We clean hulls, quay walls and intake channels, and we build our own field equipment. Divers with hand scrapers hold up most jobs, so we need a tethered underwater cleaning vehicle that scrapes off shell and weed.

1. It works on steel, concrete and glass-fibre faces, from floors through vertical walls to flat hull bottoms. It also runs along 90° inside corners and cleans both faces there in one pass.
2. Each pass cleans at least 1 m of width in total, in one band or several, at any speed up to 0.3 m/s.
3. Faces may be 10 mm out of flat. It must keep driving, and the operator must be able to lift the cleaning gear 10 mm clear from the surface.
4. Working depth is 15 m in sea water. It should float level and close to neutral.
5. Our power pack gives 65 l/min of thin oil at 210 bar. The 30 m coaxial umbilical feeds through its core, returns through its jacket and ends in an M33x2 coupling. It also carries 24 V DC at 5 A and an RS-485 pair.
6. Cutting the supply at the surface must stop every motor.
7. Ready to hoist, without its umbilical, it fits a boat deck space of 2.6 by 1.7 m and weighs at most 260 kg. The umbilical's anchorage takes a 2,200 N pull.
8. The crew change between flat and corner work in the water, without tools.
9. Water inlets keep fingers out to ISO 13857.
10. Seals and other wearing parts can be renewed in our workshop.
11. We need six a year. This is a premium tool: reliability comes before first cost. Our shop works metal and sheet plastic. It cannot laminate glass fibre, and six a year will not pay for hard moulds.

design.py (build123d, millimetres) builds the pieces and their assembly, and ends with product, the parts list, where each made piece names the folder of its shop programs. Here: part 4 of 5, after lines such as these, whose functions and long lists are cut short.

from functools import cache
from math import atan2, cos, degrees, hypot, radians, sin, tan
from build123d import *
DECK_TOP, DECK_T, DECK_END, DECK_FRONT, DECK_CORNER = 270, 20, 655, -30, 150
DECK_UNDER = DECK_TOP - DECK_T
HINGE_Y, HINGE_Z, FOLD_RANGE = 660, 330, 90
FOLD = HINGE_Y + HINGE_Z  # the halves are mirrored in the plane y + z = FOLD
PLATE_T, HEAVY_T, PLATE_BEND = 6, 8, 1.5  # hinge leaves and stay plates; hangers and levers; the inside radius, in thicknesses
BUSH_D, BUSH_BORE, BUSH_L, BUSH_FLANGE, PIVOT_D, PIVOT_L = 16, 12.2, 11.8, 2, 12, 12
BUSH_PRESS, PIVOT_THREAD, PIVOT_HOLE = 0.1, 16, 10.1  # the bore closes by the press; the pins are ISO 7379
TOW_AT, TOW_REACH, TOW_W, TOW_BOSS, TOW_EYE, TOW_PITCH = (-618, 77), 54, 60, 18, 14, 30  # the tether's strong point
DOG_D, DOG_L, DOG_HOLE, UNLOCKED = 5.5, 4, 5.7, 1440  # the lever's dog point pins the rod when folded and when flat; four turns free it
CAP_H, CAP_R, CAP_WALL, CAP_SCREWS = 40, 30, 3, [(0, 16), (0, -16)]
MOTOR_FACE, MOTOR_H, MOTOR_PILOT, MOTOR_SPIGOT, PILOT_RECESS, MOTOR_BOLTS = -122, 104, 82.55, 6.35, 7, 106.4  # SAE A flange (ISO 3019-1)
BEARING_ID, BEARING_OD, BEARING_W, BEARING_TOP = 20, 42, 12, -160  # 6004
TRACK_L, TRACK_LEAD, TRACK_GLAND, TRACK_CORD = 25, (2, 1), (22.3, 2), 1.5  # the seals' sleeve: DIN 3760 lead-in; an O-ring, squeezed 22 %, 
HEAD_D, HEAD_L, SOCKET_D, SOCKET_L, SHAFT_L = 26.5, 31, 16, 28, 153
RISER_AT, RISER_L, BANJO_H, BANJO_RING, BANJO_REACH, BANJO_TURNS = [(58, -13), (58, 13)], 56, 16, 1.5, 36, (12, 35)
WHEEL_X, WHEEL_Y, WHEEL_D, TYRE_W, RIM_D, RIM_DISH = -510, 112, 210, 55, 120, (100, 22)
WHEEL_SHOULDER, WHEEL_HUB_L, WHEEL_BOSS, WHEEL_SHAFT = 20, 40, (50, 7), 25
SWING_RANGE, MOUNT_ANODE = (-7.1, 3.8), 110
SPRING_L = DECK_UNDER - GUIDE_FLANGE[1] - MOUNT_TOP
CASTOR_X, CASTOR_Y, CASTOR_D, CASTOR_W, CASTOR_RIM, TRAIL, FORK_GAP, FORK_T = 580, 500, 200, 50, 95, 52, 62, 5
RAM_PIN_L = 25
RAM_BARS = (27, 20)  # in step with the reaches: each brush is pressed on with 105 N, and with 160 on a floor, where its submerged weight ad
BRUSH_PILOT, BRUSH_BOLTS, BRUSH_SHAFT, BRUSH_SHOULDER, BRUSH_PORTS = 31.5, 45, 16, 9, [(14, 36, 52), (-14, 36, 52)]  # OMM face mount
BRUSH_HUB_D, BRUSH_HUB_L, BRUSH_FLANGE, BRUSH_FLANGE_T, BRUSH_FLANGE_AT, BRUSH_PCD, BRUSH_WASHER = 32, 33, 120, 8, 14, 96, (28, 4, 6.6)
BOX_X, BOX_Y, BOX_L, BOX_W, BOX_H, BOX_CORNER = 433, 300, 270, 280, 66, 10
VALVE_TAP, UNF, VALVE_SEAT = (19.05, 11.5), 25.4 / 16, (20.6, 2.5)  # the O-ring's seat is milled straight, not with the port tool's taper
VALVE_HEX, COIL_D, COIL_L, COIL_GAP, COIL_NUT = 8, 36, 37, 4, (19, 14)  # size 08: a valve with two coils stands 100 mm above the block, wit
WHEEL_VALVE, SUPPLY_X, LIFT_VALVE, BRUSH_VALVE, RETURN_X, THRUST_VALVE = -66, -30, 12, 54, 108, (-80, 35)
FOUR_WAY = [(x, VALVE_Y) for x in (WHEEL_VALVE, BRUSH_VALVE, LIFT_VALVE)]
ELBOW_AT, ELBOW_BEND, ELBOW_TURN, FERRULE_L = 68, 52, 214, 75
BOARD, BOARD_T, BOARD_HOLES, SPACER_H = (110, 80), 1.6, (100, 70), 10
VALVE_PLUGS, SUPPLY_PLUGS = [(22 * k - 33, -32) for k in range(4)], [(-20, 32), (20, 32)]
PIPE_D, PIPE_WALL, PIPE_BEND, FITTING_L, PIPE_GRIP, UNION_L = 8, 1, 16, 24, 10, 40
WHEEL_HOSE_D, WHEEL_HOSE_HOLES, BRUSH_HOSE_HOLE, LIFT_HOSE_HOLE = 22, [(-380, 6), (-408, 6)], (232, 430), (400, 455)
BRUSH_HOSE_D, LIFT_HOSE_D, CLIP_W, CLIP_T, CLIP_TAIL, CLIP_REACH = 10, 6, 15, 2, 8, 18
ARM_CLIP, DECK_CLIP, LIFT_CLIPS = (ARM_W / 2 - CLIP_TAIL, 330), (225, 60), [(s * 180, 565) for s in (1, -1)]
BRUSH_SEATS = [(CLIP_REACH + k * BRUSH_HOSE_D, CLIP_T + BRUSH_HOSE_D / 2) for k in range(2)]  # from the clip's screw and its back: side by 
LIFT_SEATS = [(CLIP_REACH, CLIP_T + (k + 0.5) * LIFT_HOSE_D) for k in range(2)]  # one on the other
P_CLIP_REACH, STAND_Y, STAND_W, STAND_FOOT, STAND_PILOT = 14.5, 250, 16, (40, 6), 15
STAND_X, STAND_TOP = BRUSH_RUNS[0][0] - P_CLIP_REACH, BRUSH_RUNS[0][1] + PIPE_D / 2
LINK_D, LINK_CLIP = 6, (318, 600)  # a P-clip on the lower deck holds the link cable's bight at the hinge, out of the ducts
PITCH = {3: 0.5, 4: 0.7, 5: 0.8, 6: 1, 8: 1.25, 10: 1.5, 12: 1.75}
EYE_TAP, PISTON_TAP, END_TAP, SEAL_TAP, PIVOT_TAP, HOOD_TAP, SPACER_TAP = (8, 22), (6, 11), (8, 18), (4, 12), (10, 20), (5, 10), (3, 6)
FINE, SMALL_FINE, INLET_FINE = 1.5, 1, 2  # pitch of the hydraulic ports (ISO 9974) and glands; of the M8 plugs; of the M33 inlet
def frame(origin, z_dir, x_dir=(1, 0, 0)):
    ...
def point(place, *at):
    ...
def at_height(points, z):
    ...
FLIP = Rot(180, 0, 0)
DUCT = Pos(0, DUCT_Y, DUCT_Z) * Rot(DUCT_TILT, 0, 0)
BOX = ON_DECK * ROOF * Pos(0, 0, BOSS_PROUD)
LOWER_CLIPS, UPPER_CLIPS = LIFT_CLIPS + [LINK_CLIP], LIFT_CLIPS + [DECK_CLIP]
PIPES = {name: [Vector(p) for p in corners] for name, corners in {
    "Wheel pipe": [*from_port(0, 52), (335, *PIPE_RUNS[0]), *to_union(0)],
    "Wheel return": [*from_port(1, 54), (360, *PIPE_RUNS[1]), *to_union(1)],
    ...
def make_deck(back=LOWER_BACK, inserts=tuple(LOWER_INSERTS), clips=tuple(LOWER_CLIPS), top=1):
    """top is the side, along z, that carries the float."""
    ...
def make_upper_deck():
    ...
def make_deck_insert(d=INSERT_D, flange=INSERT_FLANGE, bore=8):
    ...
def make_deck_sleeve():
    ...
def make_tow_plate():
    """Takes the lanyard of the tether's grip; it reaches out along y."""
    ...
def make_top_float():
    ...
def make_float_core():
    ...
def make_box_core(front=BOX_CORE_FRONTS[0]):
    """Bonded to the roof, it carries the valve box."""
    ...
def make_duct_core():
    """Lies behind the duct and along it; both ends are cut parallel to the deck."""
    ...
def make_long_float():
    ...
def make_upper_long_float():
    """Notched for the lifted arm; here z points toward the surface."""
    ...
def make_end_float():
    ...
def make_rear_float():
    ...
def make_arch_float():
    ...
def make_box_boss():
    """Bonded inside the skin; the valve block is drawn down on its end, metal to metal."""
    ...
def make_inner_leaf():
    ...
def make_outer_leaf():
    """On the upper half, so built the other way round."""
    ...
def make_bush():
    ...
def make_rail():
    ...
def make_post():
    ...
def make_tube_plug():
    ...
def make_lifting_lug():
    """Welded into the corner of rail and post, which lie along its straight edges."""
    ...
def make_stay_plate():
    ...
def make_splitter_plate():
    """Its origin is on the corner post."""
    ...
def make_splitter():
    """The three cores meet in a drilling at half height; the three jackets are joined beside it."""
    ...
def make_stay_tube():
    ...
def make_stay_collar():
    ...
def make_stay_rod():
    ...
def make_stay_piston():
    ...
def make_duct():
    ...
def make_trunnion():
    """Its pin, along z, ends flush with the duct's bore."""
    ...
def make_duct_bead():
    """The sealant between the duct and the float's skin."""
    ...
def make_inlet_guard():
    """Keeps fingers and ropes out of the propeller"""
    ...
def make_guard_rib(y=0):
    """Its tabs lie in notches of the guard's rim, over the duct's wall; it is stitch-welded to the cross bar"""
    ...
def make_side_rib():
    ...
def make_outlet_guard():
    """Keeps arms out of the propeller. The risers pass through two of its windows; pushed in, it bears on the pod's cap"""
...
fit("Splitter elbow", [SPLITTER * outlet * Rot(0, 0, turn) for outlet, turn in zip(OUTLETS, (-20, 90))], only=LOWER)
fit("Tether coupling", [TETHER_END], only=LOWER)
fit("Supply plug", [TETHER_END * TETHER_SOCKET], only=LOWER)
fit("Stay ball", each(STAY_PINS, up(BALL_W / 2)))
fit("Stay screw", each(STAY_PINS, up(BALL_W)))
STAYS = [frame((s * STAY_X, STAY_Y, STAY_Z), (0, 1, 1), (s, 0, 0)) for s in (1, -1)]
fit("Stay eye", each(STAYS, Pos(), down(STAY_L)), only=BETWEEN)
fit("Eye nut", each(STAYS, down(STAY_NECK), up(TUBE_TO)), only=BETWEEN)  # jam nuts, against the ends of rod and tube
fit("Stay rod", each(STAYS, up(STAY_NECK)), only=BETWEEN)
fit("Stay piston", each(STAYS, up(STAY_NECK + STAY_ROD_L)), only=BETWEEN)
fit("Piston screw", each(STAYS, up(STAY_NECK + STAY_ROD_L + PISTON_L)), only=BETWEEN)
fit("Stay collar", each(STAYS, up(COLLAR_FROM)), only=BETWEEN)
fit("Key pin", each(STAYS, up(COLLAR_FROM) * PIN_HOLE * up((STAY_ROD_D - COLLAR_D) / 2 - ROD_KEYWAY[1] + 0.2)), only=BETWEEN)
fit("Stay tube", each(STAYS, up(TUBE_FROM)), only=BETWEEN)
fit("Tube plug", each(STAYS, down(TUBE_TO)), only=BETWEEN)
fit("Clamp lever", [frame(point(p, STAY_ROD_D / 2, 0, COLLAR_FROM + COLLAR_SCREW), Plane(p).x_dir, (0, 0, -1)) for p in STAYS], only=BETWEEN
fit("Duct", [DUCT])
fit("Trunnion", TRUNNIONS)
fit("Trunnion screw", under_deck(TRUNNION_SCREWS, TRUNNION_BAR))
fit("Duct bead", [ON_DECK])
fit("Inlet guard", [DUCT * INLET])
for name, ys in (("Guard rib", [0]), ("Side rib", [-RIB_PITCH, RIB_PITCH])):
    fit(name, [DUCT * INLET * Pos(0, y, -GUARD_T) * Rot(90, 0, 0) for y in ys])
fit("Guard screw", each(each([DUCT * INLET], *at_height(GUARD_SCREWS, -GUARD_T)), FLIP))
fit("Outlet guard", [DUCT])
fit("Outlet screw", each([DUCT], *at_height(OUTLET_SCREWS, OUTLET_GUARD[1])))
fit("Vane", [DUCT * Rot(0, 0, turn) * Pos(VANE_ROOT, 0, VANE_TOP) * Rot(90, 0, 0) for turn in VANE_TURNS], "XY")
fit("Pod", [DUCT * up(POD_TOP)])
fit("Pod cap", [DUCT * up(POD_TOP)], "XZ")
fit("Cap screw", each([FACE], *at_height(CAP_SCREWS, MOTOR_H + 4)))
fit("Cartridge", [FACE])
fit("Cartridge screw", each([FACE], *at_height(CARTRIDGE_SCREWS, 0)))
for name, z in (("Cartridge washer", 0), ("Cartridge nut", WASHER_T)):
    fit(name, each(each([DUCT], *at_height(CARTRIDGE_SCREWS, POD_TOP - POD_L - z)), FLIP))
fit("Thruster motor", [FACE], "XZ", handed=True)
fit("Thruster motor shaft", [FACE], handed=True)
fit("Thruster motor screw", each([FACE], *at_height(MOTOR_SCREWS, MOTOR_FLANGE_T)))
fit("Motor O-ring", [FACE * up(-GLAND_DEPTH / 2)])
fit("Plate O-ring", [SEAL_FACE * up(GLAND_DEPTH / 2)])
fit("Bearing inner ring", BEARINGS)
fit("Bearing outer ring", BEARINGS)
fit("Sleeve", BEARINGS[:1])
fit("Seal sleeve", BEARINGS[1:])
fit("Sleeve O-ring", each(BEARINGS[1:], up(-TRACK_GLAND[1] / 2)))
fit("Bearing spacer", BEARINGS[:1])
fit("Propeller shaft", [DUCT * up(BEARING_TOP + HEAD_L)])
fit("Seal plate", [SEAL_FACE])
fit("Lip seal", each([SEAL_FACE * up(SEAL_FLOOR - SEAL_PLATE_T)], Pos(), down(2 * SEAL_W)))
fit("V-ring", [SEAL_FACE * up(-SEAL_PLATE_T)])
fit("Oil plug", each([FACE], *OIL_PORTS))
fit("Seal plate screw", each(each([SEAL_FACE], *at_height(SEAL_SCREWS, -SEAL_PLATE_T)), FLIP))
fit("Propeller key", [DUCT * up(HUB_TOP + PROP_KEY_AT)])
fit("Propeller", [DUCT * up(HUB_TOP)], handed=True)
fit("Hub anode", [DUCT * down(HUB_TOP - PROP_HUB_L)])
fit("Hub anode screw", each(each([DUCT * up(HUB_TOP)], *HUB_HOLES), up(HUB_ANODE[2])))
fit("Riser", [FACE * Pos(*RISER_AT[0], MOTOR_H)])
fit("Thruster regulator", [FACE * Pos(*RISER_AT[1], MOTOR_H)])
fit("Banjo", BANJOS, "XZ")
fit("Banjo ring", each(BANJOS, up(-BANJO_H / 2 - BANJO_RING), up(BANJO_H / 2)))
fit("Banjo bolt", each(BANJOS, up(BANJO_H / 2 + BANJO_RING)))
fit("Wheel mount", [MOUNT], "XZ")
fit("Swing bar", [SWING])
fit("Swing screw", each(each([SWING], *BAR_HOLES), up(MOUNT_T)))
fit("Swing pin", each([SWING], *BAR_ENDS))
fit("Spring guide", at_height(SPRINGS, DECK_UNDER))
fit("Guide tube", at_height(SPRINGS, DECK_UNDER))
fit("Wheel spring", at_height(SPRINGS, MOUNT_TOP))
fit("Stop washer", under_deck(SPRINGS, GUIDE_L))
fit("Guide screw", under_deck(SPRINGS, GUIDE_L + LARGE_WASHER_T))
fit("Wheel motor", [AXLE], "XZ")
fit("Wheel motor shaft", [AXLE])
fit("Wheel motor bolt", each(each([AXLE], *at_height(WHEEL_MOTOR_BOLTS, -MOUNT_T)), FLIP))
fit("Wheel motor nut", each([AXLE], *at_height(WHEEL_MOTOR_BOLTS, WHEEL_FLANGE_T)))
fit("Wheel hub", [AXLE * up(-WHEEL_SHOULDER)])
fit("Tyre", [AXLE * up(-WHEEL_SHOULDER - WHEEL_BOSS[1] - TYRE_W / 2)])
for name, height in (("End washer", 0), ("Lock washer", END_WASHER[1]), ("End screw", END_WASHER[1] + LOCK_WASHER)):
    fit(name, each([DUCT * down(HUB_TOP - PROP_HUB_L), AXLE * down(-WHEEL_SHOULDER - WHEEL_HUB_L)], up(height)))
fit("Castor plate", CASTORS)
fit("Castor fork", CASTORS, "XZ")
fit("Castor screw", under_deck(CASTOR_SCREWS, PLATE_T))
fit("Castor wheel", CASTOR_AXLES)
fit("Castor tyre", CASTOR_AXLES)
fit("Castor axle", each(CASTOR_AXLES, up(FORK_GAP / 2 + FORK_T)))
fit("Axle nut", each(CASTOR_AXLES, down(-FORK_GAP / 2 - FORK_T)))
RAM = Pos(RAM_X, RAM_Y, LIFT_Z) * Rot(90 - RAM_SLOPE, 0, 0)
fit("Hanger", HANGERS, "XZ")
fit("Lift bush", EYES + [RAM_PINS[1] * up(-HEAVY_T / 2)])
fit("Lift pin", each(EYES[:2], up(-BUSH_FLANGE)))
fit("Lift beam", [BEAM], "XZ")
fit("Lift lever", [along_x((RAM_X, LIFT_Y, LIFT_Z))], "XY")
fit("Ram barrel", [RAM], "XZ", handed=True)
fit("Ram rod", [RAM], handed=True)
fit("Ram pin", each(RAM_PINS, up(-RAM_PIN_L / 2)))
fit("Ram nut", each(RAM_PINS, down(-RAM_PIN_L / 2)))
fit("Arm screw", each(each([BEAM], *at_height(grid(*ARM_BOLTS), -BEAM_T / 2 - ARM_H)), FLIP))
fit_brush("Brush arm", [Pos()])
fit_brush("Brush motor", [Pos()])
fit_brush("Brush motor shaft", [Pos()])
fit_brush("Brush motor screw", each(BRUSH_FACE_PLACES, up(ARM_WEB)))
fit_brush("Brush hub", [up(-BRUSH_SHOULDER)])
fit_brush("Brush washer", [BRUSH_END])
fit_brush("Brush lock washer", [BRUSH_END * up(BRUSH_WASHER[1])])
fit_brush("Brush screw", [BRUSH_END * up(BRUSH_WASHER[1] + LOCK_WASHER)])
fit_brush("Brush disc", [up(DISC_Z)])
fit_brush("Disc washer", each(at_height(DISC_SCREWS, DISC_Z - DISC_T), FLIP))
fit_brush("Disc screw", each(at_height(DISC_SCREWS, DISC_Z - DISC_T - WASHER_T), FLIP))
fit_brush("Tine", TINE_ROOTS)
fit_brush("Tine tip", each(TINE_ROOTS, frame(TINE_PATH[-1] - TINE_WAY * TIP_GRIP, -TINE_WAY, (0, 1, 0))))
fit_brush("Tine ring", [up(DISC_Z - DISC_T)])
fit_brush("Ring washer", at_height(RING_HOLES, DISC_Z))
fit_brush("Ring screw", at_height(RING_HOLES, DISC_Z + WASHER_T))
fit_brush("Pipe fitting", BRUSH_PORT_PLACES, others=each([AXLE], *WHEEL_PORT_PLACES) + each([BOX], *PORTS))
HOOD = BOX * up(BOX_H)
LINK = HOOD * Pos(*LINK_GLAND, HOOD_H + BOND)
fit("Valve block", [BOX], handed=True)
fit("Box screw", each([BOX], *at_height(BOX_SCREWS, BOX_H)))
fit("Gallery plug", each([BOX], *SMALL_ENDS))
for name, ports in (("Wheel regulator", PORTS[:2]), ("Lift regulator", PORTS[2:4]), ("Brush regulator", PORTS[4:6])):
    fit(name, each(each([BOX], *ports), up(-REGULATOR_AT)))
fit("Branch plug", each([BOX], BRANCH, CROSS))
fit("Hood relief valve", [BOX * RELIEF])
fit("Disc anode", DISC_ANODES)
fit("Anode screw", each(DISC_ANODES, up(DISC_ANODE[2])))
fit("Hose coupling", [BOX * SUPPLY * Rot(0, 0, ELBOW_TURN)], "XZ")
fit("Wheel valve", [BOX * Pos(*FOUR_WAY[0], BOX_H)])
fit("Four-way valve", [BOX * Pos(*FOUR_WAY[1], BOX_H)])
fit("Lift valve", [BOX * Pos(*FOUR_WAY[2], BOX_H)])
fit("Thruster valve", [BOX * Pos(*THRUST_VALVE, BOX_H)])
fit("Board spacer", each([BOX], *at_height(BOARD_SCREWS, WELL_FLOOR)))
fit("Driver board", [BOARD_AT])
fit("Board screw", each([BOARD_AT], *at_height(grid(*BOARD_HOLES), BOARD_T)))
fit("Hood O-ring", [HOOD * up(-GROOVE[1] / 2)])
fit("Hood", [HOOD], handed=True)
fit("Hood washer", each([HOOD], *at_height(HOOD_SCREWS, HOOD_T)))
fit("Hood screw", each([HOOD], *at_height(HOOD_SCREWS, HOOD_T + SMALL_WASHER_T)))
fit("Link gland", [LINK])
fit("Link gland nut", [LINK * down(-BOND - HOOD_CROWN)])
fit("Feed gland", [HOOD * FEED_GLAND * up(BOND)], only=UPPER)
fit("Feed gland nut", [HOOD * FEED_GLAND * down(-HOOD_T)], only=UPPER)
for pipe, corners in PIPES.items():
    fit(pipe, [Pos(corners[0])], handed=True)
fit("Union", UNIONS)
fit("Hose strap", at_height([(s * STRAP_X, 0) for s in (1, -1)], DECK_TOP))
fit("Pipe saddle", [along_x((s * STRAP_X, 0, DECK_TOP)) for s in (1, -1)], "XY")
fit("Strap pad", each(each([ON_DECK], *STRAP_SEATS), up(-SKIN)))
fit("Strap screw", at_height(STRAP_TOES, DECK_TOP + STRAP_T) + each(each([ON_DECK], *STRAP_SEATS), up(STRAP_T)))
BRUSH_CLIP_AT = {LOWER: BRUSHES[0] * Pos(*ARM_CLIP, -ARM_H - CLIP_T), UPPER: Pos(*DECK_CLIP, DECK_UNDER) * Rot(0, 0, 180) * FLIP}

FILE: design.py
LIFT_CLIPS_AT = each(at_height(LIFT_CLIPS, DECK_UNDER), Rot(0, 0, 90) * FLIP)
fit("Brush hose clip", [BRUSH_CLIP_AT[LOWER]], "XZ", upper=[BRUSH_CLIP_AT[UPPER]])
fit("Lift hose clip", LIFT_CLIPS_AT, "XZ")
fit("Arm clip screw", [BRUSH_CLIP_AT[LOWER] * FLIP], only=LOWER)
fit("Deck clip screw", under_deck(LIFT_CLIPS, CLIP_T), upper=under_deck(UPPER_CLIPS, CLIP_T))
STAND, LINK_CLIP_AT = Pos(STAND_X, STAND_Y, STAND_TOP), Pos(*LINK_CLIP, DECK_TOP) * Rot(0, 0, 90)
fit("Pipe stand", [STAND * Rot(90, 0, 0)], "XY")
fit("Pipe clip", each([STAND * up(CLIP_T)], FLIP, Rot(0, 0, 180)), "XZ")
fit("Pipe clip screw", [STAND * up(2 * CLIP_T)])
fit("Link clip", [LINK_CLIP_AT], only=LOWER)
fit("Link clip screw", [LINK_CLIP_AT * up(CLIP_T)], only=LOWER)

WHEEL_OUT, BRUSH_OUT = WHEEL_SHOULDER + WHEEL_HUB_L - 1, BRUSH_SHOULDER + BRUSH_HUB_L - 1  # shafts end 1 short of their hubs

# ---------------------------------------------------------------- how it moves, holds and goes together

STEEL, ALLOY, ABS, PVC, FOAM, ACETAL = "stainless steel 316", "aluminium 6061-T6", "ABS", "PVC", "foam", "acetal (POM)"  # the foam is rigid closed-cell PVC of 150 kg/m3
SHEET_ALLOY, SPRING_STEEL, BEARING_STEEL = "aluminium 5052-H32", "stainless steel 304", "bearing steel 100Cr6"
YELLOW, RED, BLACK, RUBBER, ANODISED, BARE_FOAM = "#e2ae08 paint", "#a82c1c plastic", "#1a1616 paint", "black rubber", "#1a1616 anodised", "#d9cfa8 plastic"
# The propellers turn opposite ways, so each half has a motor of its own hand, as seen on the shaft's end, with its inlet under the regulator
LEFT_MOTOR, RIGHT_MOTOR = [f"hydraulic gear motor 19 cm3, {hand}, 210 bar, SAE A flange, 16 mm shaft, high-pressure shaft seal, rear ports, anti-cavitation check valve"
                           for hand in ("left-hand (anticlockwise) rotation", "right-hand (clockwise) rotation")]
WHEEL_MOTOR = "hydraulic orbital motor 100 cm3, 175 bar, SAE A flange, 25 mm shaft, high-pressure shaft seal, cross-port relief valves set to 175 bar"
BRUSH_MOTOR = "hydraulic orbital motor 32 cm3, 175 bar, face mount, 16 mm shaft, high-pressure shaft seal, cross-port relief valves set to 140 bar"
LOWER_RAM, UPPER_RAM = [f"hydraulic cylinder 20/12, stroke {out - back:g} mm, double-acting, clevis ends, stainless, with a reducing and relieving valve set to {bar} bar push and a relief valve set to 140 bar pull"
                        for bar, (back, out) in zip(RAM_BARS, RAM_STROKES)]

ROD_END = "rod end ISO 12240-4 K M8, male, stainless, PTFE-lined"
SHACKLE = "D-shackle 10 mm with screw pin, A4"
PORT_PLUG = "port plug DIN 908 M14x1.5 with seal, stainless"
CASTOR, CASTOR_WHEEL = "swivel castor 200, stainless, plate 135x110", "castor wheel 200x50, rubber on aluminium, plain bore 12"
HALVES, ENDS = (LOWER, UPPER), ("right", "left")
X, Y, Z = Vector(1, 0, 0), Vector(0, 1, 0), Vector(0, 0, 1)


def made(folder, material, finish="stainless steel"):
    return {"folder": folder, "material": material, "finish": finish}


def standard(name, finish="stainless steel", material=STEEL):
    return {"bought": name, "finish": finish, "material": material}


def bought(name, grams, finish="stainless steel", material=STEEL, threads=None):
    return {**standard(name, finish, material), "grams": grams, **({"threads": threads} if threads else {})}


def male(d, length, place=Pos(), pitch=None):
    return {"male": True, "d": d, "pitch": pitch or PITCH[d], "from": point(place, 0, 0, 0), "to": point(place, 0, 0, -length)}


def female(d, length, place, pitch=None):
    return {**male(d, length, place, pitch), "male": False}


VALVE_THREAD = [male(VALVE_TAP[0], VALVE_TAP[1] - VALVE_SEAT[1] - 1, up(-VALVE_SEAT[1]), UNF)]
THRUSTER_THREADS = [female(14, 14, p, FINE) for p in at_height(RISER_AT, MOTOR_H)] + [female(5, 12, p) for p in at_height(CAP_SCREWS, MOTOR_H)]


def way(half, v):
    return folded(Vector(v)) if half == UPPER else Vector(v)


def spot(half, p):
    return way(half, p) + (Vector(0, FOLD, FOLD) if half == UPPER else Vector())


def axis_of(copy):
    return Plane(place_of(copy)).z_dir


def hinge(name, carrier, moves, copy, **more):
    """A hinge on the z axis of one copy."""
    return {"name": name, "type": "hinge", "on": carrier, "moves": moves, "at": place_of(copy).position, "axis": axis_of(copy), **more}


def shaft_ends(half):
    """Washer, lock washer and screw, on the shafts of brush, propeller and wheel."""
    others = zip(*[on(half, name) for name in ("End washer", "Lock washer", "End screw")])
    return [on(half, "Brush washer", "Brush lock washer", "Brush screw"), *map(list, others)]


def mechanism():
    """Bodies, joints, loops, stops, springs and drives."""
    bodies, joints, loops, stops, springs, drives = {LOWER: [], UPPER: []}, [], [], [], [], []
    # The fold is set by hand and held by the two stays
    lock = {"holds_by": ["Clamp lever-1", "Stay rod-1"]}
    unlocked = {f"{end} lock": UNLOCKED for end in ENDS}
    joints.append({"name": "fold", "type": "hinge", "on": LOWER, "moves": UPPER, "at": [0, HINGE_Y, HINGE_Z], "axis": -X, "range": [0, FOLD_RANGE], "after": unlocked, **lock})
    for h in HALVES:
        fittings, ends, anodes, lifting = on(h, "Pipe fitting"), shaft_ends(h), list(zip(on(h, "Disc anode"), on(h, "Anode screw"))), -X if h == LOWER else X
        bodies[f"{h} propeller"] = on(h, "Propeller", "Propeller shaft", "Propeller key", "Sleeve", "Seal sleeve", "Sleeve O-ring", "V-ring", "Bearing inner ring", "Thruster motor shaft", "Hub anode", "Hub anode screw") + ends[1]
        bodies[f"{h} mount"] = on(h, "Wheel mount", "Swing bar", "Swing screw", "Swing pin", "Wheel motor", "Wheel motor bolt", "Wheel motor nut") + fittings[2:4] + [*anodes[1]]
        bodies[f"{h} wheel"] = on(h, "Wheel hub", "Tyre", "Wheel motor shaft") + ends[2]
        bodies[f"{h} arm"] = on(h, "Lift beam", "Lift lever", "Lift pin", "Brush arm", "Arm screw", "Brush motor", "Brush motor screw") + fittings[:2] + on(h, "Lift bush")[-1:] + [*anodes[2]]
        bodies[f"{h} brush"] = on(h, "Brush hub", "Brush motor shaft", "Brush disc", "Disc washer", "Disc screw", "Tine", "Tine tip", "Tine ring", "Ring washer", "Ring screw") + ends[0]
        for k, part in enumerate(("barrel", "rod")):
            bodies[f"{h} ram {part}"] = on(h, f"Ram {part}") + [on(h, name)[k] for name in ("Ram pin", "Ram nut")]
        pins, ram, stroke = on(h, "Ram pin"), on(h, "Ram barrel", "Ram rod"), RAM_STROKES[HALVES.index(h)]
        joints += [hinge(f"{h} thruster", h, f"{h} propeller", *on(h, "Propeller shaft")),
                   {**hinge(f"{h} wheel swing", h, f"{h} mount", *on(h, "Swing bar"), range=SWING_RANGE, holds_by="load"), "axis": lifting},
                   hinge(f"{h} drive", f"{h} mount", f"{h} wheel", *on(h, "Tyre")),
                   {**hinge(f"{h} arm swing", h, f"{h} arm", *on(h, "Lift beam")), "axis": lifting},
                   hinge(f"{h} brush spin", f"{h} arm", f"{h} brush", *on(h, "Brush hub")),
                   hinge(f"{h} ram pivot", h, f"{h} ram barrel", pins[0]),
                   {**hinge(f"{h} lift", f"{h} ram barrel", f"{h} ram rod", ram[1]), "type": "slide", "range": stroke}]
        loops.append({"between": [f"{h} ram rod", f"{h} arm"], "at": place_of(pins[1]).position, "axis": X})
        stops += [{"joint": f"{h} lift", "at": end, "between": ram} for end in stroke]
        stops += [{"joint": f"{h} wheel swing", "at": end, "between": on(h, "Wheel mount", stop)[:2]} for end, stop in zip(SWING_RANGE, ("Stop washer", "Spring guide"))]
        springs += [{"copy": copy, "from": [f"{h} mount", point(place_of(copy), 0, 0, 0)], "to": [h, point(place_of(copy), 0, 0, SPRING_L)]} for copy in on(h, "Wheel spring")]
        # At 150 rpm the brush takes 17 N m of water drag and, pressed on a floor with 160 N, 22 N m of scraping
        # The wheel's proportional valve sets any speed up to the regulators' 0.3 m/s, which is 10 mm from tine to tine
        # The ram lifts with 2800 N; it pushes with 850 N below and 630 above, and yields to a bump into the tank line. Its one rating is the lift
        drives += [{"joint": f"{h} thruster", "by": on(h, "Thruster motor", "Thruster motor shaft"), "rated": 41, "peak": 54, "speed": 5940},
                   {"joint": f"{h} drive", "by": on(h, "Wheel motor", "Wheel motor shaft"), "rated": 190, "peak": 230, "speed": 165, "brake": True},
                   {"joint": f"{h} brush spin", "by": on(h, "Brush motor", "Brush motor shaft"), "rated": 40, "peak": 57, "speed": 900},
                   {"joint": f"{h} lift", "by": ram, "rated": 2800, "peak": 2800, "speed": 26}]
        for k, end in enumerate(ENDS):
            fork, wheel = f"{h} {end} fork", f"{h} {end} castor"
            bodies[fork] = [on(h, name)[k] for name in ("Castor fork", "Castor axle", "Axle nut")]
            bodies[wheel] = [on(h, name)[k] for name in ("Castor wheel", "Castor tyre")]
            joints += [hinge(f"{h} {end} swivel", h, fork, bodies[fork][0], holds_by="load"), hinge(f"{h} {end} roller", fork, wheel, bodies[wheel][0])]
    for k, end in enumerate(ENDS):
        n, tube, bar, lever = k + 1, f"{end} stay tube", f"{end} stay rod", f"{end} lever"
        bodies[bar] = [f"Stay rod-{n}", f"Stay piston-{n}", f"Piston screw-{n}", f"Stay eye-{2 * n - 1}", f"Eye nut-{2 * n - 1}"]
        bodies[tube] = [f"Stay tube-{n}", f"Stay collar-{n}", f"Key pin-{n}", on(BETWEEN, "Tube plug")[k], f"Stay eye-{2 * n}", f"Eye nut-{2 * n}"]
        bodies[lever], bodies[f"{end} shackle"] = [f"Clamp lever-{n}"], [f"Shackle-{n}", f"Shackle pin-{n}"]
        joints += [hinge(f"{end} stay pivot", LOWER, bar, on(LOWER, "Stay ball")[k]), hinge(f"{end} shackle", LOWER, f"{end} shackle", f"Shackle pin-{n}", slack=True),
                   {**hinge(f"{end} stay", bar, tube, f"Stay tube-{n}"), "type": "slide", "holds_by": [f"Clamp lever-{n}", f"Stay rod-{n}"]},
                   {**hinge(f"{end} lock", tube, lever, f"Clamp lever-{n}"), "type": "screw", "pitch": PITCH[8], "range": [0, 2520], "comes_out": True}]
        loops.append({"between": [tube, UPPER], "at": place_of(on(UPPER, "Stay ball")[k]).position, "axis": X})
    stops += [{"joint": "fold", "at": 0, "between": ["Stay collar-1", "Eye nut-1"]}, {"joint": "fold", "at": FOLD_RANGE, "between": ["Stay collar-1", "Stay piston-1"]}]
    bodies[f"{LOWER} arm"] += on(LOWER, "Brush hose clip", "Arm clip screw")
    moving = {copy for copies in bodies.values() for copy in copies}
    bodies[UPPER] = [copy for name in AT for copy in on(UPPER, name) if copy not in moving and copy.startswith(name + "-")]
    bodies[LOWER] = on(LOWER, "Deck")
    return {"bodies": bodies, "joints": joints, "loops": loops, "stops": stops, "springs": springs, "drives": drives}


def joins():
    """Plastics are bonded or hot-gas welded, metals TIG welded."""
    # Screws in metal threads, and the hinge nuts, are set with a medium thread locker, which is not listed
    def to(copies, other, how):
        return [[copy, other, how] for copy in copies]

    def pairs(first, second, how):
        return [[a, b, how] for a, b in zip(first, second)]

    found = []
    for h in HALVES:
        deck, skin, duct, pod, rail, shaft = on(h, "Deck", "Top float", "Duct", "Pod", "Rail", "Propeller shaft")
        plugs, posts, pipes = on(h, "Tube plug"), on(h, "Post"), on(h, *PIPES)
        found += to(on(h, "Top float", "Float core", "Box core", "Duct core", "Long float", "End float", "Rear float", "Arch float", "Deck insert", "Deck sleeve"), deck, "glue")
        found += to(on(h, "Box boss", "Box core", "Pipe saddle", "Pipe stand", "Strap pad", "Duct bead"), skin, "glue") + to(on(h, "Duct bead"), duct, "glue")
        found += to(on(h, "Guard rib", "Side rib"), *on(h, "Inlet guard"), "weld")
        found += to(on(h, "Lifting lug"), rail, "weld") + pairs(on(h, "Lifting lug"), posts[5::2], "weld")
        found += to(on(h, "Vane"), duct, "weld") + to(on(h, "Vane"), pod, "weld") + to(posts + plugs[8:10], rail, "weld")
        found += pairs(plugs, posts, "weld") + pairs(plugs[10:], on(h, "Stay plate"), "weld") + pairs(on(h, "Lift lever"), on(h, "Lift beam"), "weld")
        found += pairs(on(h, "U-bolt"), [posts[4], posts[4], posts[6], posts[6], posts[5], rail, posts[6], posts[6]], "clamp")
        found += pairs(on(h, "Lift bush"), on(h, "Hanger", "Lift lever"), "press") + to(on(h, "Lip seal"), *on(h, "Seal plate"), "press")
        found += to(on(h, "Bearing inner ring"), shaft, "press")
        found += pairs(on(h, "V-ring"), on(h, "Seal sleeve"), "press") + pairs(on(h, "Tyre"), on(h, "Wheel hub"), "glue") + pairs(on(h, "Tine tip"), on(h, "Tine"), "crimp")
        box_fittings = on(h, "Pipe fitting")[4:]
        found += pairs(pipes, box_fittings[:2] + box_fittings[4:], "crimp") + pairs(pipes, on(h, "Union", "Banjo"), "crimp") + pairs(on(h, "Pipe clip"), pipes[2:], "clamp")
    found += pairs(on(UPPER, "Hinge bush"), on(UPPER, "Outer leaf"), "press")
    found += pairs(on(BETWEEN, "Key pin"), on(BETWEEN, "Stay collar"), "press")
    tubes = on(BETWEEN, "Stay tube")
    return found + pairs(on(BETWEEN, "Stay collar"), tubes, "weld") + pairs(on(BETWEEN, "Tube plug"), tubes, "weld")


def start(*copies):
    return [{"put": list(copies)}]


def put(copies, direction, travel):
    return [{"put": list(copies), "from": direction, "travel": travel}]


def axial(copies, travel, sign=1):
    """Each copy comes in along its own axis; those that point the same way go in one step."""
    ways = {}
    for copy in copies:
        ways.setdefault(tuple(round(sign * v, 5) + 0 for v in axis_of(copy)), []).append(copy)
    return [step for direction, together in ways.items() for step in put(together, direction, travel)]


def group(name, steps, direction, travel):
    return [{"group": name, "steps": steps}, *put([f"@{name}"], direction, travel)]


def half_order(h):
    def c(*names):
        return on(h, *names)

    top, front, duct, roof = way(h, Z), way(h, -Y), way(h, Plane(DUCT).z_dir), way(h, Plane(BOX).z_dir)
    hangers, plugs, fittings, bushes = c("Hanger"), c("Tube plug"), c("Pipe fitting"), c("Lift bush")
    washers, screws, anodes = c("Bracket washer"), c("Bracket screw"), [axial([anode], 20) + axial([screw], 30) for anode, screw in zip(c("Disc anode"), c("Anode screw"))]
    inner, outer, seals = c("Bearing inner ring"), c("Bearing outer ring"), c("Lip seal")
    ends = [[step for copy in copies for step in axial([copy], travel)] for copies, travel in zip(shaft_ends(h), (30, 300, 50))]
    steps = start(*c("Deck")) + put(c("Deck insert", "Deck sleeve"), top, 25) + put(c("Float core", "Box core", "Duct core"), top, 20)
    steps += group(f"{h} float", start(*c("Top float")) + put(c("Box boss"), -roof, 20) + put(c("Strap pad"), -top, 250), top, 250)
    steps += group(f"{h} duct", start(*c("Pod")) + put(c("Vane"), duct, 120) + put(c("Duct"), -duct, 200), duct, 520)
    steps += axial(c("Trunnion"), 20, -1) + axial(c("Trunnion screw"), 40) + [{"put": c("Duct bead"), "in_place": "poured"}]
    steps += put(c("Inner leaf", "Outer leaf"), top, 250) + axial(c("Leaf bolt"), 60) + axial(c("Leaf washer"), 30) + axial(c("Leaf nut"), 30) + axial(c("Hinge bush"), 15, -1)

    cartridge = start(*c("Cartridge")) + put([inner[0], outer[0]], -duct, 60) + put(c("Propeller shaft"), duct, 160) + put(c("Sleeve", "Bearing spacer"), -duct, 120)
    cartridge += put([inner[1], outer[1]], -duct, 110) + put(c("Sleeve O-ring"), -duct, 100) + put(c("Seal sleeve"), -duct, 100) + put(c("Plate O-ring"), -duct, 90)
    cartridge += group(f"{h} seals", start(*c("Seal plate")) + put(seals[:1], duct, 20) + put(seals[1:], duct, 20), -duct, 100) + axial(c("Seal plate screw"), 30)
    cartridge += put(c("V-ring"), -duct, 90) + put(c("Propeller key"), way(h, Plane(DUCT).y_dir), 80) + put(c("Motor O-ring"), duct, 10)
    cartridge += put(c("Thruster motor", "Thruster motor shaft"), duct, 40) + axial(c("Thruster motor screw"), 100) + axial(c("Oil plug"), 15)
    steps += group(f"{h} cartridge", cartridge, duct, 300) + axial(c("Cartridge screw"), 150) + axial(c("Cartridge washer"), 300) + axial(c("Cartridge nut"), 300)
    steps += put(c("Pod cap"), duct, 60) + axial(c("Cap screw"), 50) + put(c("Outlet guard"), duct, 60) + axial(c("Outlet screw"), 40)
    steps += axial(c("Riser", "Thruster regulator"), 50) + axial(c("Banjo ring")[::2], 10)
    steps += group(f"{h} propeller", start(*c("Propeller")) + axial(c("Hub anode"), 20) + axial(c("Hub anode screw"), 25), -duct, 350) + ends[1]
    inlet = -axis_of(*c("Inlet guard"))
    steps += group(f"{h} guard", start(*c("Inlet guard")) + put(c("Guard rib", "Side rib"), inlet, 10), inlet, 120) + axial(c("Guard screw"), 25)

    steps += put(hangers[:3], -top, 30) + axial(washers[:6], 260) + axial(screws[:6], 260) + axial(bushes[:3], 15, -1)
    for k, end in enumerate(ENDS):
        steps += put([c("Castor plate")[k], c("Castor fork")[k]], -top, 30) + axial(c("Castor screw")[4 * k:4 * k + 4], 280)
        steps += put([c("Castor wheel")[k], c("Castor tyre")[k]], -top, 150) + axial([c("Castor axle")[k]], 100) + axial([c("Axle nut")[k]], 25)
    lift = start(*c("Lift beam")) + put(c("Lift lever"), top, 20) + axial(bushes[-1:], 15, -1) + anodes[2] + put(c("Ram barrel", "Ram rod"), top, 120) + axial(c("Ram pin")[1:], 45) + axial(c("Ram nut")[1:], 25)
    steps += group(f"{h} lift", lift, -top, 260) + axial(c("Lift pin"), 40) + axial(c("Ram pin")[:1], 45) + axial(c("Ram nut")[:1], 25)

    steps += put(hangers[3:] + c("Tow plate"), -top, 30) + axial(washers[6:], 260) + axial(screws[6:], 260) + axial(bushes[3:5], 15, -1)
    mount = start(*c("Wheel mount")) + put(c("Wheel motor", "Wheel motor shaft"), -front, 220) + axial(c("Wheel motor bolt"), 50) + axial(c("Wheel motor nut"), 22)
    mount += axial(fittings[2:4], 20) + put(c("Swing bar"), -top, 130) + axial(c("Swing screw"), 30) + anodes[1]
    steps += put(c("Spring guide"), -top, 20) + put(c("Guide tube"), -top, 70) + put(c("Wheel spring"), -top, 100) + group(f"{h} mount", mount, -top, 260) + axial(c("Swing pin"), 40)
    steps += [{"put": [washer], "path": [top * -3, X * (60 * s)]} for washer, s in zip(c("Stop washer"), (1, -1))] + axial(c("Guide screw"), 160)
    steps += group(f"{h} wheel", start(*c("Wheel hub")) + put(c("Tyre"), front, 70), front, 130) + ends[2]

    block = start(*c("Valve block")) + axial(c("Wheel regulator", "Lift regulator", "Brush regulator"), 55) + axial(c("Gallery plug", "Branch plug", "Hood relief valve") + fittings[4:], 20)
    block += anodes[0] + axial(c("Wheel valve", "Four-way valve", "Lift valve", "Thruster valve", "Board spacer"), 80)
    block += put(c("Driver board"), roof, 130) + axial(c("Board screw"), 130)
    hood = start(*c("Hood")) + axial(c("Link gland", "Feed gland"), 20) + axial(c("Link gland nut", "Feed gland nut"), 20)
    steps += group(f"{h} valve block", block, roof, 200) + axial(c("Box screw"), 150) + put(c("Hood O-ring"), roof, 150)
    steps += group(f"{h} hood", hood, roof, 150) + axial(c("Hood washer"), 120) + axial(c("Hood screw"), 120) + put(c("Pipe saddle"), front, 120) + put(c("Pipe stand"), top, 150)
    for pipe in ("Wheel pipe", "Wheel return", "Brush return", "Brush pipe"):
        steps += put(c(pipe), front, 360)
    for clip in c("Pipe clip"):
        steps += put([clip], -front, 80)
    steps += axial(c("Pipe clip screw"), 150) + axial(c("Union"), 20) + axial(c("Hose coupling"), 240)
    steps += [{"put": [pipe], "path": [way(h, Plane(BOX).x_dir * -12), top * 250]} for pipe in c("Thruster pipe", "Thruster return")]
    steps += [{"put": [banjo], "path": [Plane(place_of(banjo)).x_dir * -12, duct * 100]} for banjo in reversed(c("Banjo"))]
    steps += axial(c("Banjo ring")[1::2], 10) + axial(c("Banjo bolt"), 40) + put(c("Hose strap"), front, 160) + axial(c("Strap screw"), 25)

    rail = start(*c("Rail")) + put(c("Post"), -top, 30) + put(plugs[:10], -top, 30) + put(c("Lifting lug"), front - top, 60)
    for k, end in enumerate(ENDS):
        outward = X * (1 - 2 * k)
        rail += group(f"{h} {end} stay plate", start(c("Stay plate")[k]) + put([plugs[10 + k]], outward, 20), outward, 40)
    rail += put(c("Anode"), -X, 40)
    if h == LOWER:
        splitter = start("Tether splitter-1") + axial(c("Splitter plug"), 20) + axial(c("Splitter elbow", "Tether coupling"), 60) + axial(c("Supply plug"), 20)
        rail += group("splitter", splitter + put(c("Splitter plate"), -X, 20) + axial(c("Splitter screw"), 25), X, 120)
    rail += axial(c("U-bolt"), 60, -1) + axial(c("U-bolt nut"), 40) + put(c("Shackle"), -top, 60) + axial(c("Shackle pin"), 50)
    steps += group(f"{h} rail", [step for step in rail if step.get("put", True)], top, 360) + axial(c("Rail washer"), 30) + axial(c("Rail screw"), 50)
    steps += put(c("Lift hose clip") + c("Brush hose clip") * (h == UPPER), -top, 30) + axial(c("Deck clip screw"), 260) + axial(c("Link clip"), 30) + axial(c("Link clip screw"), 30)
    steps += put(c("Long float", "End float", "Rear float", "Arch float"), -top, 260)

    disc = start(*c("Brush disc")) + put(c("Tine"), -top, 30) + put(c("Tine ring"), -top, 90) + axial(c("Ring washer"), 10) + axial(c("Ring screw"), 30) + axial(c("Tine tip"), 35, -1)
    brush = start(*c("Brush arm")) + put(c("Brush motor", "Brush motor shaft"), top, 50) + axial(c("Brush motor screw") + fittings[:2], 40) + put(c("Brush hub"), -top, 45)
    if h == LOWER:
        brush += put(c("Brush hose clip"), -top, 50) + axial(c("Arm clip screw"), 50)
    brush += ends[0] + group(f"{h} disc", disc, -top, 40) + axial(c("Disc washer"), 10) + axial(c("Disc screw"), 35)
    steps += group(f"{h} brush", brush, -top, 300) + axial(c("Arm screw"), 45)
    return [step for step in steps if step.get("put", True)]


def order():
    steps = half_order(LOWER) + group("upper half", half_order(UPPER), (Y + Z).normalized(), 900)
    steps += axial(on(BETWEEN, "Hinge pin"), 40) + axial(on(BETWEEN, "Hinge nut"), 20)
    for k, end in enumerate(ENDS):
        n, along = k + 1, Plane(STAYS[k]).z_dir
        bar = start(f"Stay rod-{n}") + put([f"Stay piston-{n}"], along, 10) + put([f"Piston screw-{n}"], along, 40)
        stay = start(f"Stay tube-{n}") + put([f"Stay collar-{n}"], -along, 20) + group(f"{end} rod", bar, along, 600) + put([on(BETWEEN, "Tube plug")[k]], along, 20)
        stay += axial([f"Eye nut-{2 * n - 1}", f"Eye nut-{2 * n}"], 10) + axial([f"Key pin-{n}", f"Clamp lever-{n}"], 20)
        stay += put([f"Stay eye-{2 * n - 1}", on(LOWER, "Stay ball")[k]], -along, 35) + put([f"Stay eye-{2 * n}", on(UPPER, "Stay ball")[k]], along, 35)
        steps += group(f"{end} stay", stay, X * (1 - 2 * k), 80)
    return steps + axial(on(LOWER, "Stay screw") + on(UPPER, "Stay screw"), 35)

def cables():
    def run(d, finish, *points):
        return {"d": d, "finish": finish, "through": [p for part in points for p in part]}

    def end(body, place, z, sign=1):
        """A cable leaves (1) or enters (-1) along the z axis of a place."""
        return [[body, point(place, 0, 0, z), Plane(place).z_dir * sign]]

    def via(h, *points):
        """Points that are given as on the lower half, each with or without a direction."""
        return [[h, spot(h, p[:3]), *([way(h, p[3:])] if p[3:] else [])] for p in points]

    def clipped(body, clip, seat, heading):
        """A hose lies straight in its seat of a clip, which is placed as on the lower half."""
        return via(body, *[(*(point(clip, seat[0], 0, seat[1]) + heading * (s * CLIP_W / 2)), *heading) for s in (-1, 1)])

    def here(h, place):
        return twin(place) if h == UPPER else place

    grey, black, braid = "#8d8781 plastic", "black rubber", "stainless steel"
    outlets, feed = each(AT["Splitter elbow"], OUTLET_FERRULE), place_of("Feed gland-1")
    sockets = {h: each([place_of(*on(h, "Driver board"))], *at_height(VALVE_PLUGS + SUPPLY_PLUGS, BOARD_T + 1)) for h in HALVES}
    ferrule = {h: end(h, place_of(*on(h, "Hose coupling")) * FERRULE, FERRULE_L) + via(h, (304, 22, 412), (240, 30, 374)) for h in HALVES}
    gripped = via(LOWER, (-786, 90, 288, -0.15, -1, 0.12), (-793, 21, 312), (-786, -44, 374), (-766, -78, 455, 0.2, -0.26, 1))
    found = [
        # Tether. A braided grip round its last bend takes its pull
        run(36, "#b5ab80 plastic", end(LOWER, TETHER_END * TETHER_FERRULE, SHORT_FERRULE_L), via(LOWER, (-702, 202, 324), (-756, 159, 293)), gripped,
            via(LOWER, (-738, -114, 596), (-724, -170, 746), (-720, -231, 888), (-720, -321, 1150))),
        run(40, "#94784a plastic", gripped),
        run(5, braid, end(LOWER, place_of("Tow plate-1") * Pos(0, TOW_REACH) * FLIP, -HEAVY_T, -1), via(LOWER, (-698, 80, 278), (-768, 86, 286))),
        # Coaxial oil hoses to the two valve blocks. What crosses the fold runs in a bight down to the hinge, so that it is as long flat as folded
        run(25, grey, ferrule[LOWER], via(LOWER, (131, 25, 333), (30, 4, 305), (-64, -16, 303), (-135, -26, 344), (-160, -33, 421)),
            via(LOWER, (-151, -28, 497), (-148, 10, 556), (-177, 50, 591), (-270, 105, 618), (-420, 128, 615)), end(LOWER, outlets[0], SHORT_FERRULE_L, -1)),
        run(25, grey, ferrule[UPPER], via(UPPER, (90, 24, 345), (-90, 24, 345), (-240, 32, 362), (-350, 70, 470), (-450, 108, 580), (-555, 145, 650)),
            via(UPPER, (-595, 232, 718), (-570, 335, 765), (-520, 430, 735), (-465, 498, 605), (-385, 550, 462), (-414, 624, 390)),
            via(LOWER, (-523, 639, 360, -1, 0, 0), (-586, 619, 377), (-612, 571, 419), (-603, 450, 540)), end(LOWER, outlets[1], SHORT_FERRULE_L, -1)),
        # Feed cable, and its cores under the upper hood
        run(16, black, end(UPPER, feed, -GLAND_THREAD), end(UPPER, feed, GLAND_H[25]),
            via(UPPER, (446, 100, 588), (388, 72, 588), (332, 109, 573), (316, 200, 566), (298, 330, 556), (262, 470, 495), (170, 585, 400), (0, 640, 350)),
            via(LOWER, (-200, 625, 340), (-390, 580, 345), (-500, 490, 400), (-580, 370, 438)), end(LOWER, place_of("Supply plug-1"), PLUG_L, -1)),
        run(5, black, end(UPPER, sockets[UPPER][4], 0), via(UPPER, *[tuple(point(HOOD, *p)) for p in ((-8, 50, 10), (-25, -30, 36), (-14, -66, 42))]), end(UPPER, feed, -GLAND_THREAD)),
        # Link cable from board to board
        run(LINK_D, black, end(UPPER, sockets[UPPER][5], 0), end(UPPER, twin(LINK), -GLAND_THREAD), end(UPPER, twin(LINK), GLAND_H[12]),
            via(UPPER, (407, 293, 684), (376, 342, 682), (338, 425, 606), (291, 523, 470), (272, 630, 368)), via(LOWER, (274, 628, 305)), clipped(LOWER, LINK_CLIP_AT, p_clip_seat(LINK_D), X),
            via(LOWER, (362, 600, 320), (345, 520, 470), (335, 400, 560), (336, 266, 598), (329, 192, 625), (324, 173, 690), (348, 203, 716), (400, 267, 687)),
            end(LOWER, LINK, GLAND_H[12], -1), end(LOWER, LINK, -GLAND_THREAD, -1), end(LOWER, sockets[LOWER][4], 0, -1)),
    ]
    for h in HALVES:
        fittings, unions = [place_of(copy) for copy in on(h, "Pipe fitting")], [place_of(copy) for copy in on(h, "Union")]
        for k, s in enumerate((1, -1)):
            # Wheel hoses, 25 mm clear of the tread
            (x, y), z = WHEEL_HOSE_HOLES[k], WHEEL_D / 2 + 14 * s
            found.append(run(8, braid, end(h, unions[1 - k], UNION_L), via(h, (x, y, DECK_TOP - 4, 0, 0, -1), (x, y, DECK_UNDER + 4, 0, 0, -1)),
                             via(h, (-370 - 16 * k, 14, 185), (-364 - 10 * k, 80, z + 10), (-366 - 6 * k, 165, z, 0, 1, 0)), end(f"{h} mount", fittings[3 - k], FITTING_L, -1)))
            # Brush hoses, down through the float; below they run out beside the arm, above between two floats and across their front
            x, y, arm = BRUSH_HOSE_HOLE[0] + 5.5 * s, BRUSH_HOSE_HOLE[1], f"{h} arm"
            if h == LOWER:
                out = via(h, (x - 4, 230, 182), (x - 50, 158 - 6 * s, 140)) + clipped(arm, BRUSH_CLIP_AT[h], BRUSH_SEATS[1 - k], -Y) + via(arm, (52 + 6 * s, -70, 140))
            else:
                out = via(h, (x - 8, 230, 200)) + clipped(h, BRUSH_CLIP_AT[h], BRUSH_SEATS[k], -Y) + via(h, (140, -18 - 6 * s, 215, -1, 0, -0.35))
            found.append(run(BRUSH_HOSE_D, black, end(h, unions[2 + k], UNION_L), via(h, (x + 2 - 7 * k, y - 46, 490 + 9 * k, 0, 1, -0.1), (x, y, 446 + 5 * k, 0, 0, -1), (x, y, DECK_UNDER, 0, 0, -1)),
                             via(h, (x, y - 55, 195, 0, -1, 0)), out, end(arm, fittings[k if h == LOWER else 1 - k], FITTING_L, -1)))
            # Lift hoses, round the foot of the valve block, down through the float, and round the duct under the deck
            x, y, z = LIFT_HOSE_HOLE[0], LIFT_HOSE_HOLE[1] + 3.5 * s, 222 + 4 * s
            foot = [tuple(point(BOX, *p)) for p in ((36, -195, 16 + 18 * k), (112, -186, 7 + 7 * k), (152, -130, 6 + 7 * k), (152, 110, 4 + 7 * k), (115, 158, 6 + 7 * k), (45, 160 + 3.5 * s, 22))]
            found.append(run(LIFT_HOSE_D, black, end(h, fittings[6 + k], FITTING_L), via(h, *foot, (x + 30, y, 458, -1, 0, 0), (x, y, 428, 0, 0, -1), (x, y, DECK_UNDER + 4, 0, 0, -1)),
                             via(h, (x - 30, y + 18, z - 4)), *[clipped(h, clip, LIFT_SEATS[k], -X) for clip in LIFT_CLIPS_AT], via(h, (-294, 550, z - 8), (-320 - 5 * k, 445 - 25 * k, 186 - 8 * k)),
                             end(f"{h} ram barrel", here(h, RAM * RAM_PORTS[k]), 0, -1)))
        # Leads from the board to the coils; a four-way valve's two coils share one lead
        coils = [BOX * frame((THRUST_VALVE[0] + COIL_D / 2, THRUST_VALVE[1], BOX_H + COIL_L), (1, 0, 0), (0, 1, 0))]
        coils += [BOX * frame((x, y + COIL_D / 2, BOX_H + COIL_L), (0, 1, 0)) for x, y in sorted(FOUR_WAY)]
        found += [run(4, black, end(h, socket, 0), end(h, here(h, coil), 0, -1)) for socket, coil in zip(sockets[h], coils)]
    return found


if __name__ == "__main__":
    assembly = Compound(children=[
        *[place * make_deck() for place in AT["Deck"]],  # Deck
        *[place * make_upper_deck() for place in AT["Upper deck"]],  # Upper deck
        *[place * make_top_float() for place in AT["Top float"]],  # Top float
        *[place * make_upper_top_float() for place in AT["Upper top float"]],  # Upper top float
        *[place * make_float_core() for place in AT["Float core"]],  # Float core
        *[place * make_upper_float_core() for place in AT["Upper float core"]],  # Upper float core
        *[place * make_box_core() for place in AT["Box core"]],  # Box core
        *[place * make_upper_box_core() for place in AT["Upper box core"]],  # Upper box core
        *[place * make_duct_core() for place in AT["Duct core"]],  # Duct core
        *[place * make_long_float() for place in AT["Long float"]],  # Long float
        *[place * make_upper_long_float() for place in AT["Upper long float"]],  # Upper long float
        *[place * make_end_float() for place in AT["End float"]],  # End float
        *[place * make_rear_float() for place in AT["Rear float"]],  # Rear float
        *[place * make_arch_float() for place in AT["Arch float"]],  # Arch float
        *[place * make_box_boss() for place in AT["Box boss"]],  # Box boss
        *[place * make_deck_insert() for place in AT["Deck insert"]],  # Deck insert
        *[place * make_deck_sleeve() for place in AT["Deck sleeve"]],  # Deck sleeve
        *[place * make_tow_plate() for place in AT["Tow plate"]],  # Tow plate
        *[place * make_ring(16, 8.4, WASHER_T) for place in AT["Bracket washer"]],  # Bracket washer
        *[place * make_cap_screw(8, 25) for place in AT["Bracket screw"]],  # Bracket screw
        *[place * make_inner_leaf() for place in AT["Inner leaf"]],  # Inner leaf
        *[place * make_outer_leaf() for place in AT["Outer leaf"]],  # Outer leaf
        *[place * make_hex_bolt(8, 40) for place in AT["Leaf bolt"]],  # Leaf bolt
        *[place * make_ring(24, 8.4, LARGE_WASHER_T) for place in AT["Leaf washer"]],  # Leaf washer
        *[place * make_lock_nut(8) for place in AT["Leaf nut"]],  # Leaf nut
        *[place * make_bush() for place in AT["Hinge bush"]],  # Hinge bush
        *[place * make_shoulder_screw(PIVOT_D, PIVOT_L, PIVOT_THREAD) for place in AT["Hinge pin"]],  # Hinge pin
        *[place * make_nut(10, 16, HEXAGONS[10][2]) for place in AT["Hinge nut"]],  # Hinge nut
        *[place * make_rail() for place in AT["Rail"]],  # Rail
        *[place * make_post() for place in AT["Post"]],  # Post
        *[place * make_tube_plug() for place in AT["Tube plug"]],  # Tube plug
        *[place * make_ring(24, 8.4, LARGE_WASHER_T) for place in AT["Rail washer"]],  # Rail washer
        *[place * make_cap_screw(8, 40) for place in AT["Rail screw"]],  # Rail screw
        *[place * make_stay_plate() for place in AT["Stay plate"]],  # Stay plate
        *[place * make_lifting_lug() for place in AT["Lifting lug"]],  # Lifting lug
        *[place * make_shackle() for place in AT["Shackle"]],  # Shackle
        *[place * make_shackle_pin() for place in AT["Shackle pin"]],  # Shackle pin
        *[place * make_u_bolt() for place in AT["U-bolt"]],  # U-bolt
        *[place * make_lock_nut(6) for place in AT["U-bolt nut"]],  # U-bolt nut
        *[place * make_anode() for place in AT["Anode"]],  # Anode
        *[place * make_splitter() for place in AT["Tether splitter"]],  # Tether splitter
        *[place * make_splitter_plate() for place in AT["Splitter plate"]],  # Splitter plate
        *[place * make_cap_screw(8, 20) for place in AT["Splitter screw"]],  # Splitter screw
        *[place * make_port_plug(14) for place in AT["Splitter plug"]],  # Splitter plug
        *[place * make_splitter_elbow() for place in AT["Splitter elbow"]],  # Splitter elbow
        *[place * make_tether_coupling() for place in AT["Tether coupling"]],  # Tether coupling
        *[place * make_supply_plug() for place in AT["Supply plug"]],  # Supply plug
        *[place * make_cap_screw(8, 25) for place in AT["Stay screw"]],  # Stay screw
        *[place * make_rod_end() for place in AT["Stay eye"]],  # Stay eye
        *[place * make_rod_end_ball() for place in AT["Stay ball"]],  # Stay ball
        *[place * make_nut(8, 13, THIN_NUT) for place in AT["Eye nut"]],  # Eye nut
        *[place * make_stay_rod() for place in AT["Stay rod"]],  # Stay rod
        *[place * make_stay_piston() for place in AT["Stay piston"]],  # Stay piston
        *[place * make_cap_screw(6, 25) for place in AT["Piston screw"]],  # Piston screw
        *[place * make_stay_collar() for place in AT["Stay collar"]],  # Stay collar
        *[place * make_key_pin() for place in AT["Key pin"]],  # Key pin
        *[place * make_stay_tube() for place in AT["Stay tube"]],  # Stay tube
        *[place * make_clamp_lever() for place in AT["Clamp lever"]],  # Clamp lever
        *[place * make_duct() for place in AT["Duct"]],  # Duct
        *[place * make_trunnion() for place in AT["Trunnion"]],  # Trunnion
        *[place * make_cap_screw(8, 35) for place in AT["Trunnion screw"]],  # Trunnion screw
        *[place * make_duct_bead() for place in AT["Duct bead"]],  # Duct bead
        *[place * make_inlet_guard() for place in AT["Inlet guard"]],  # Inlet guard
        *[place * make_guard_rib() for place in AT["Guard rib"]],  # Guard rib
        *[place * make_side_rib() for place in AT["Side rib"]],  # Side rib
        *[place * make_pan_screw(4.2, 19, 8, 3.5) for place in AT["Guard screw"]],  # Guard screw
        *[place * make_outlet_guard() for place in AT["Outlet guard"]],  # Outlet guard
        *[place * make_pan_screw(4.2, 19, 8, 3.5) for place in AT["Outlet screw"]],  # Outlet screw
        *[place * make_vane() for place in AT["Vane"]],  # Vane
        *[place * make_pod() for place in AT["Pod"]],  # Pod
        *[place * make_pod_cap() for place in AT["Pod cap"]],  # Pod cap
        *[place * make_cap_screw(5, 12) for place in AT["Cap screw"]],  # Cap screw
        *[place * make_cartridge() for place in AT["Cartridge"]],  # Cartridge
        *[place * make_cap_screw(6, 50) for place in AT["Cartridge screw"]],  # Cartridge screw
        *[place * make_ring(12, 6.4, WASHER_T) for place in AT["Cartridge washer"]],  # Cartridge washer
        *[place * make_lock_nut(6) for place in AT["Cartridge nut"]],  # Cartridge nut
        *[place * make_thruster_motor(1) for place in AT["Thruster motor"]],  # Thruster motor
        *[place * make_thruster_motor(-1) for place in AT["Upper thruster motor"]],  # Upper thruster motor
        *[place * make_motor_shaft(SOCKET_D, SOCKET_L + 4, -10, 22) for place in AT["Thruster motor shaft"]],  # Thruster motor shaft
        *[place * make_motor_shaft(SOCKET_D, SOCKET_L + 4, -10, 22) for place in AT["Upper thruster motor shaft"]],  # Upper thruster motor shaft
        *[place * make_cap_screw(10, 25) for place in AT["Thruster motor screw"]],  # Thruster motor screw
        *[place * make_o_ring(84) for place in AT["Motor O-ring"]],  # Motor O-ring
        *[place * make_o_ring(42) for place in AT["Plate O-ring"]],  # Plate O-ring
        *[place * make_ring(27, BEARING_ID, BEARING_W) for place in AT["Bearing inner ring"]],  # Bearing inner ring
        *[place * make_ring(BEARING_OD, 27.4, BEARING_W) for place in AT["Bearing outer ring"]],  # Bearing outer ring
        *[place * make_sleeve() for place in AT["Sleeve"]],  # Sleeve
        *[place * make_seal_sleeve() for place in AT["Seal sleeve"]],  # Seal sleeve
        *[place * make_o_ring(BEARING_ID, TRACK_CORD) for place in AT["Sleeve O-ring"]],  # Sleeve O-ring
        *[place * make_bearing_spacer() for place in AT["Bearing spacer"]],  # Bearing spacer
        *[place * make_propeller_shaft() for place in AT["Propeller shaft"]],  # Propeller shaft
        *[place * make_seal_plate() for place in AT["Seal plate"]],  # Seal plate
        *[place * make_lip_seal() for place in AT["Lip seal"]],  # Lip seal
        *[place * make_v_ring() for place in AT["V-ring"]],  # V-ring
        *[place * make_oil_plug() for place in AT["Oil plug"]],  # Oil plug
        *[place * make_cap_screw(4, 25) for place in AT["Seal plate screw"]],  # Seal plate screw
        *[place * make_propeller_key() for place in AT["Propeller key"]],  # Propeller key
        *[place * make_propeller() for place in AT["Propeller"]],  # Propeller
        *[place * make_upper_propeller() for place in AT["Upper propeller"]],  # Upper propeller
        *[place * make_hub_anode() for place in AT["Hub anode"]],  # Hub anode
        *[place * make_cap_screw(5, 16) for place in AT["Hub anode screw"]],  # Hub anode screw
        *[place * make_riser() for place in AT["Riser"]],  # Riser
        *[place * make_riser() for place in AT["Thruster regulator"]],  # Thruster regulator
        *[place * make_banjo() for place in AT["Banjo"]],  # Banjo
        *[place * make_ring(18, 14.2, BANJO_RING) for place in AT["Banjo ring"]],  # Banjo ring
        *[place * make_banjo_bolt() for place in AT["Banjo bolt"]],  # Banjo bolt
        *[place * make_wheel_mount() for place in AT["Wheel mount"]],  # Wheel mount
        *[place * make_swing_bar() for place in AT["Swing bar"]],  # Swing bar
        *[place * make_cap_screw(8, 25) for place in AT["Swing screw"]],  # Swing screw
        *[place * make_shoulder_screw(PIVOT_D, PIVOT_L, PIVOT_THREAD) for place in AT["Swing pin"]],  # Swing pin
        *[place * make_spring_guide() for place in AT["Spring guide"]],  # Spring guide
        *[place * make_guide_tube() for place in AT["Guide tube"]],  # Guide tube
        *[place * make_wheel_spring() for place in AT["Wheel spring"]],  # Wheel spring
        *[place * make_ring(24, 8.4, LARGE_WASHER_T) for place in AT["Stop washer"]],  # Stop washer
        *[place * make_cap_screw(8, 110) for place in AT["Guide screw"]],  # Guide screw
        *[place * make_wheel_motor() for place in AT["Wheel motor"]],  # Wheel motor
        *[place * make_motor_shaft(WHEEL_SHAFT, WHEEL_OUT, WHEEL_SHOULDER, 32, END_TAP) for place in AT["Wheel motor shaft"]],  # Wheel motor shaft
        *[place * make_hex_bolt(12, 45) for place in AT["Wheel motor bolt"]],  # Wheel motor bolt
        *[place * make_lock_nut(12) for place in AT["Wheel motor nut"]],  # Wheel motor nut
        *[place * make_wheel_hub() for place in AT["Wheel hub"]],  # Wheel hub
        *[place * make_drive_tyre() for place in AT["Tyre"]],  # Tyre
        *[place * make_castor_plate() for place in AT["Castor plate"]],  # Castor plate
        *[place * make_castor_fork() for place in AT["Castor fork"]],  # Castor fork
        *[place * make_cap_screw(8, 25) for place in AT["Castor screw"]],  # Castor screw
        *[place * make_castor_wheel() for place in AT["Castor wheel"]],  # Castor wheel
        *[place * make_tyre(CASTOR_D, CASTOR_RIM, CASTOR_W) for place in AT["Castor tyre"]],  # Castor tyre
        *[place * make_hex_bolt(12, 90) for place in AT["Castor axle"]],  # Castor axle
        *[place * make_lock_nut(12) for place in AT["Axle nut"]],  # Axle nut
        *[place * make_hanger() for place in AT["Hanger"]],  # Hanger
        *[place * make_bush() for place in AT["Lift bush"]],  # Lift bush
        *[place * make_shoulder_screw(PIVOT_D, PIVOT_L, PIVOT_THREAD) for place in AT["Lift pin"]],  # Lift pin
        *[place * make_lift_beam() for place in AT["Lift beam"]],  # Lift beam
        *[place * make_lift_lever() for place in AT["Lift lever"]],  # Lift lever
        *[place * make_ram_barrel() for place in AT["Ram barrel"]],  # Ram barrel
        *[place * make_ram_rod() for place in AT["Ram rod"]],  # Ram rod
        *[place * make_ram_barrel(RAM_STROKES[1]) for place in AT["Upper ram barrel"]],  # Upper ram barrel
        *[place * make_ram_rod() for place in AT["Upper ram rod"]],  # Upper ram rod
        *[place * make_shoulder_screw(PIVOT_D, RAM_PIN_L, PIVOT_THREAD) for place in AT["Ram pin"]],  # Ram pin
        *[place * make_lock_nut(10) for place in AT["Ram nut"]],  # Ram nut
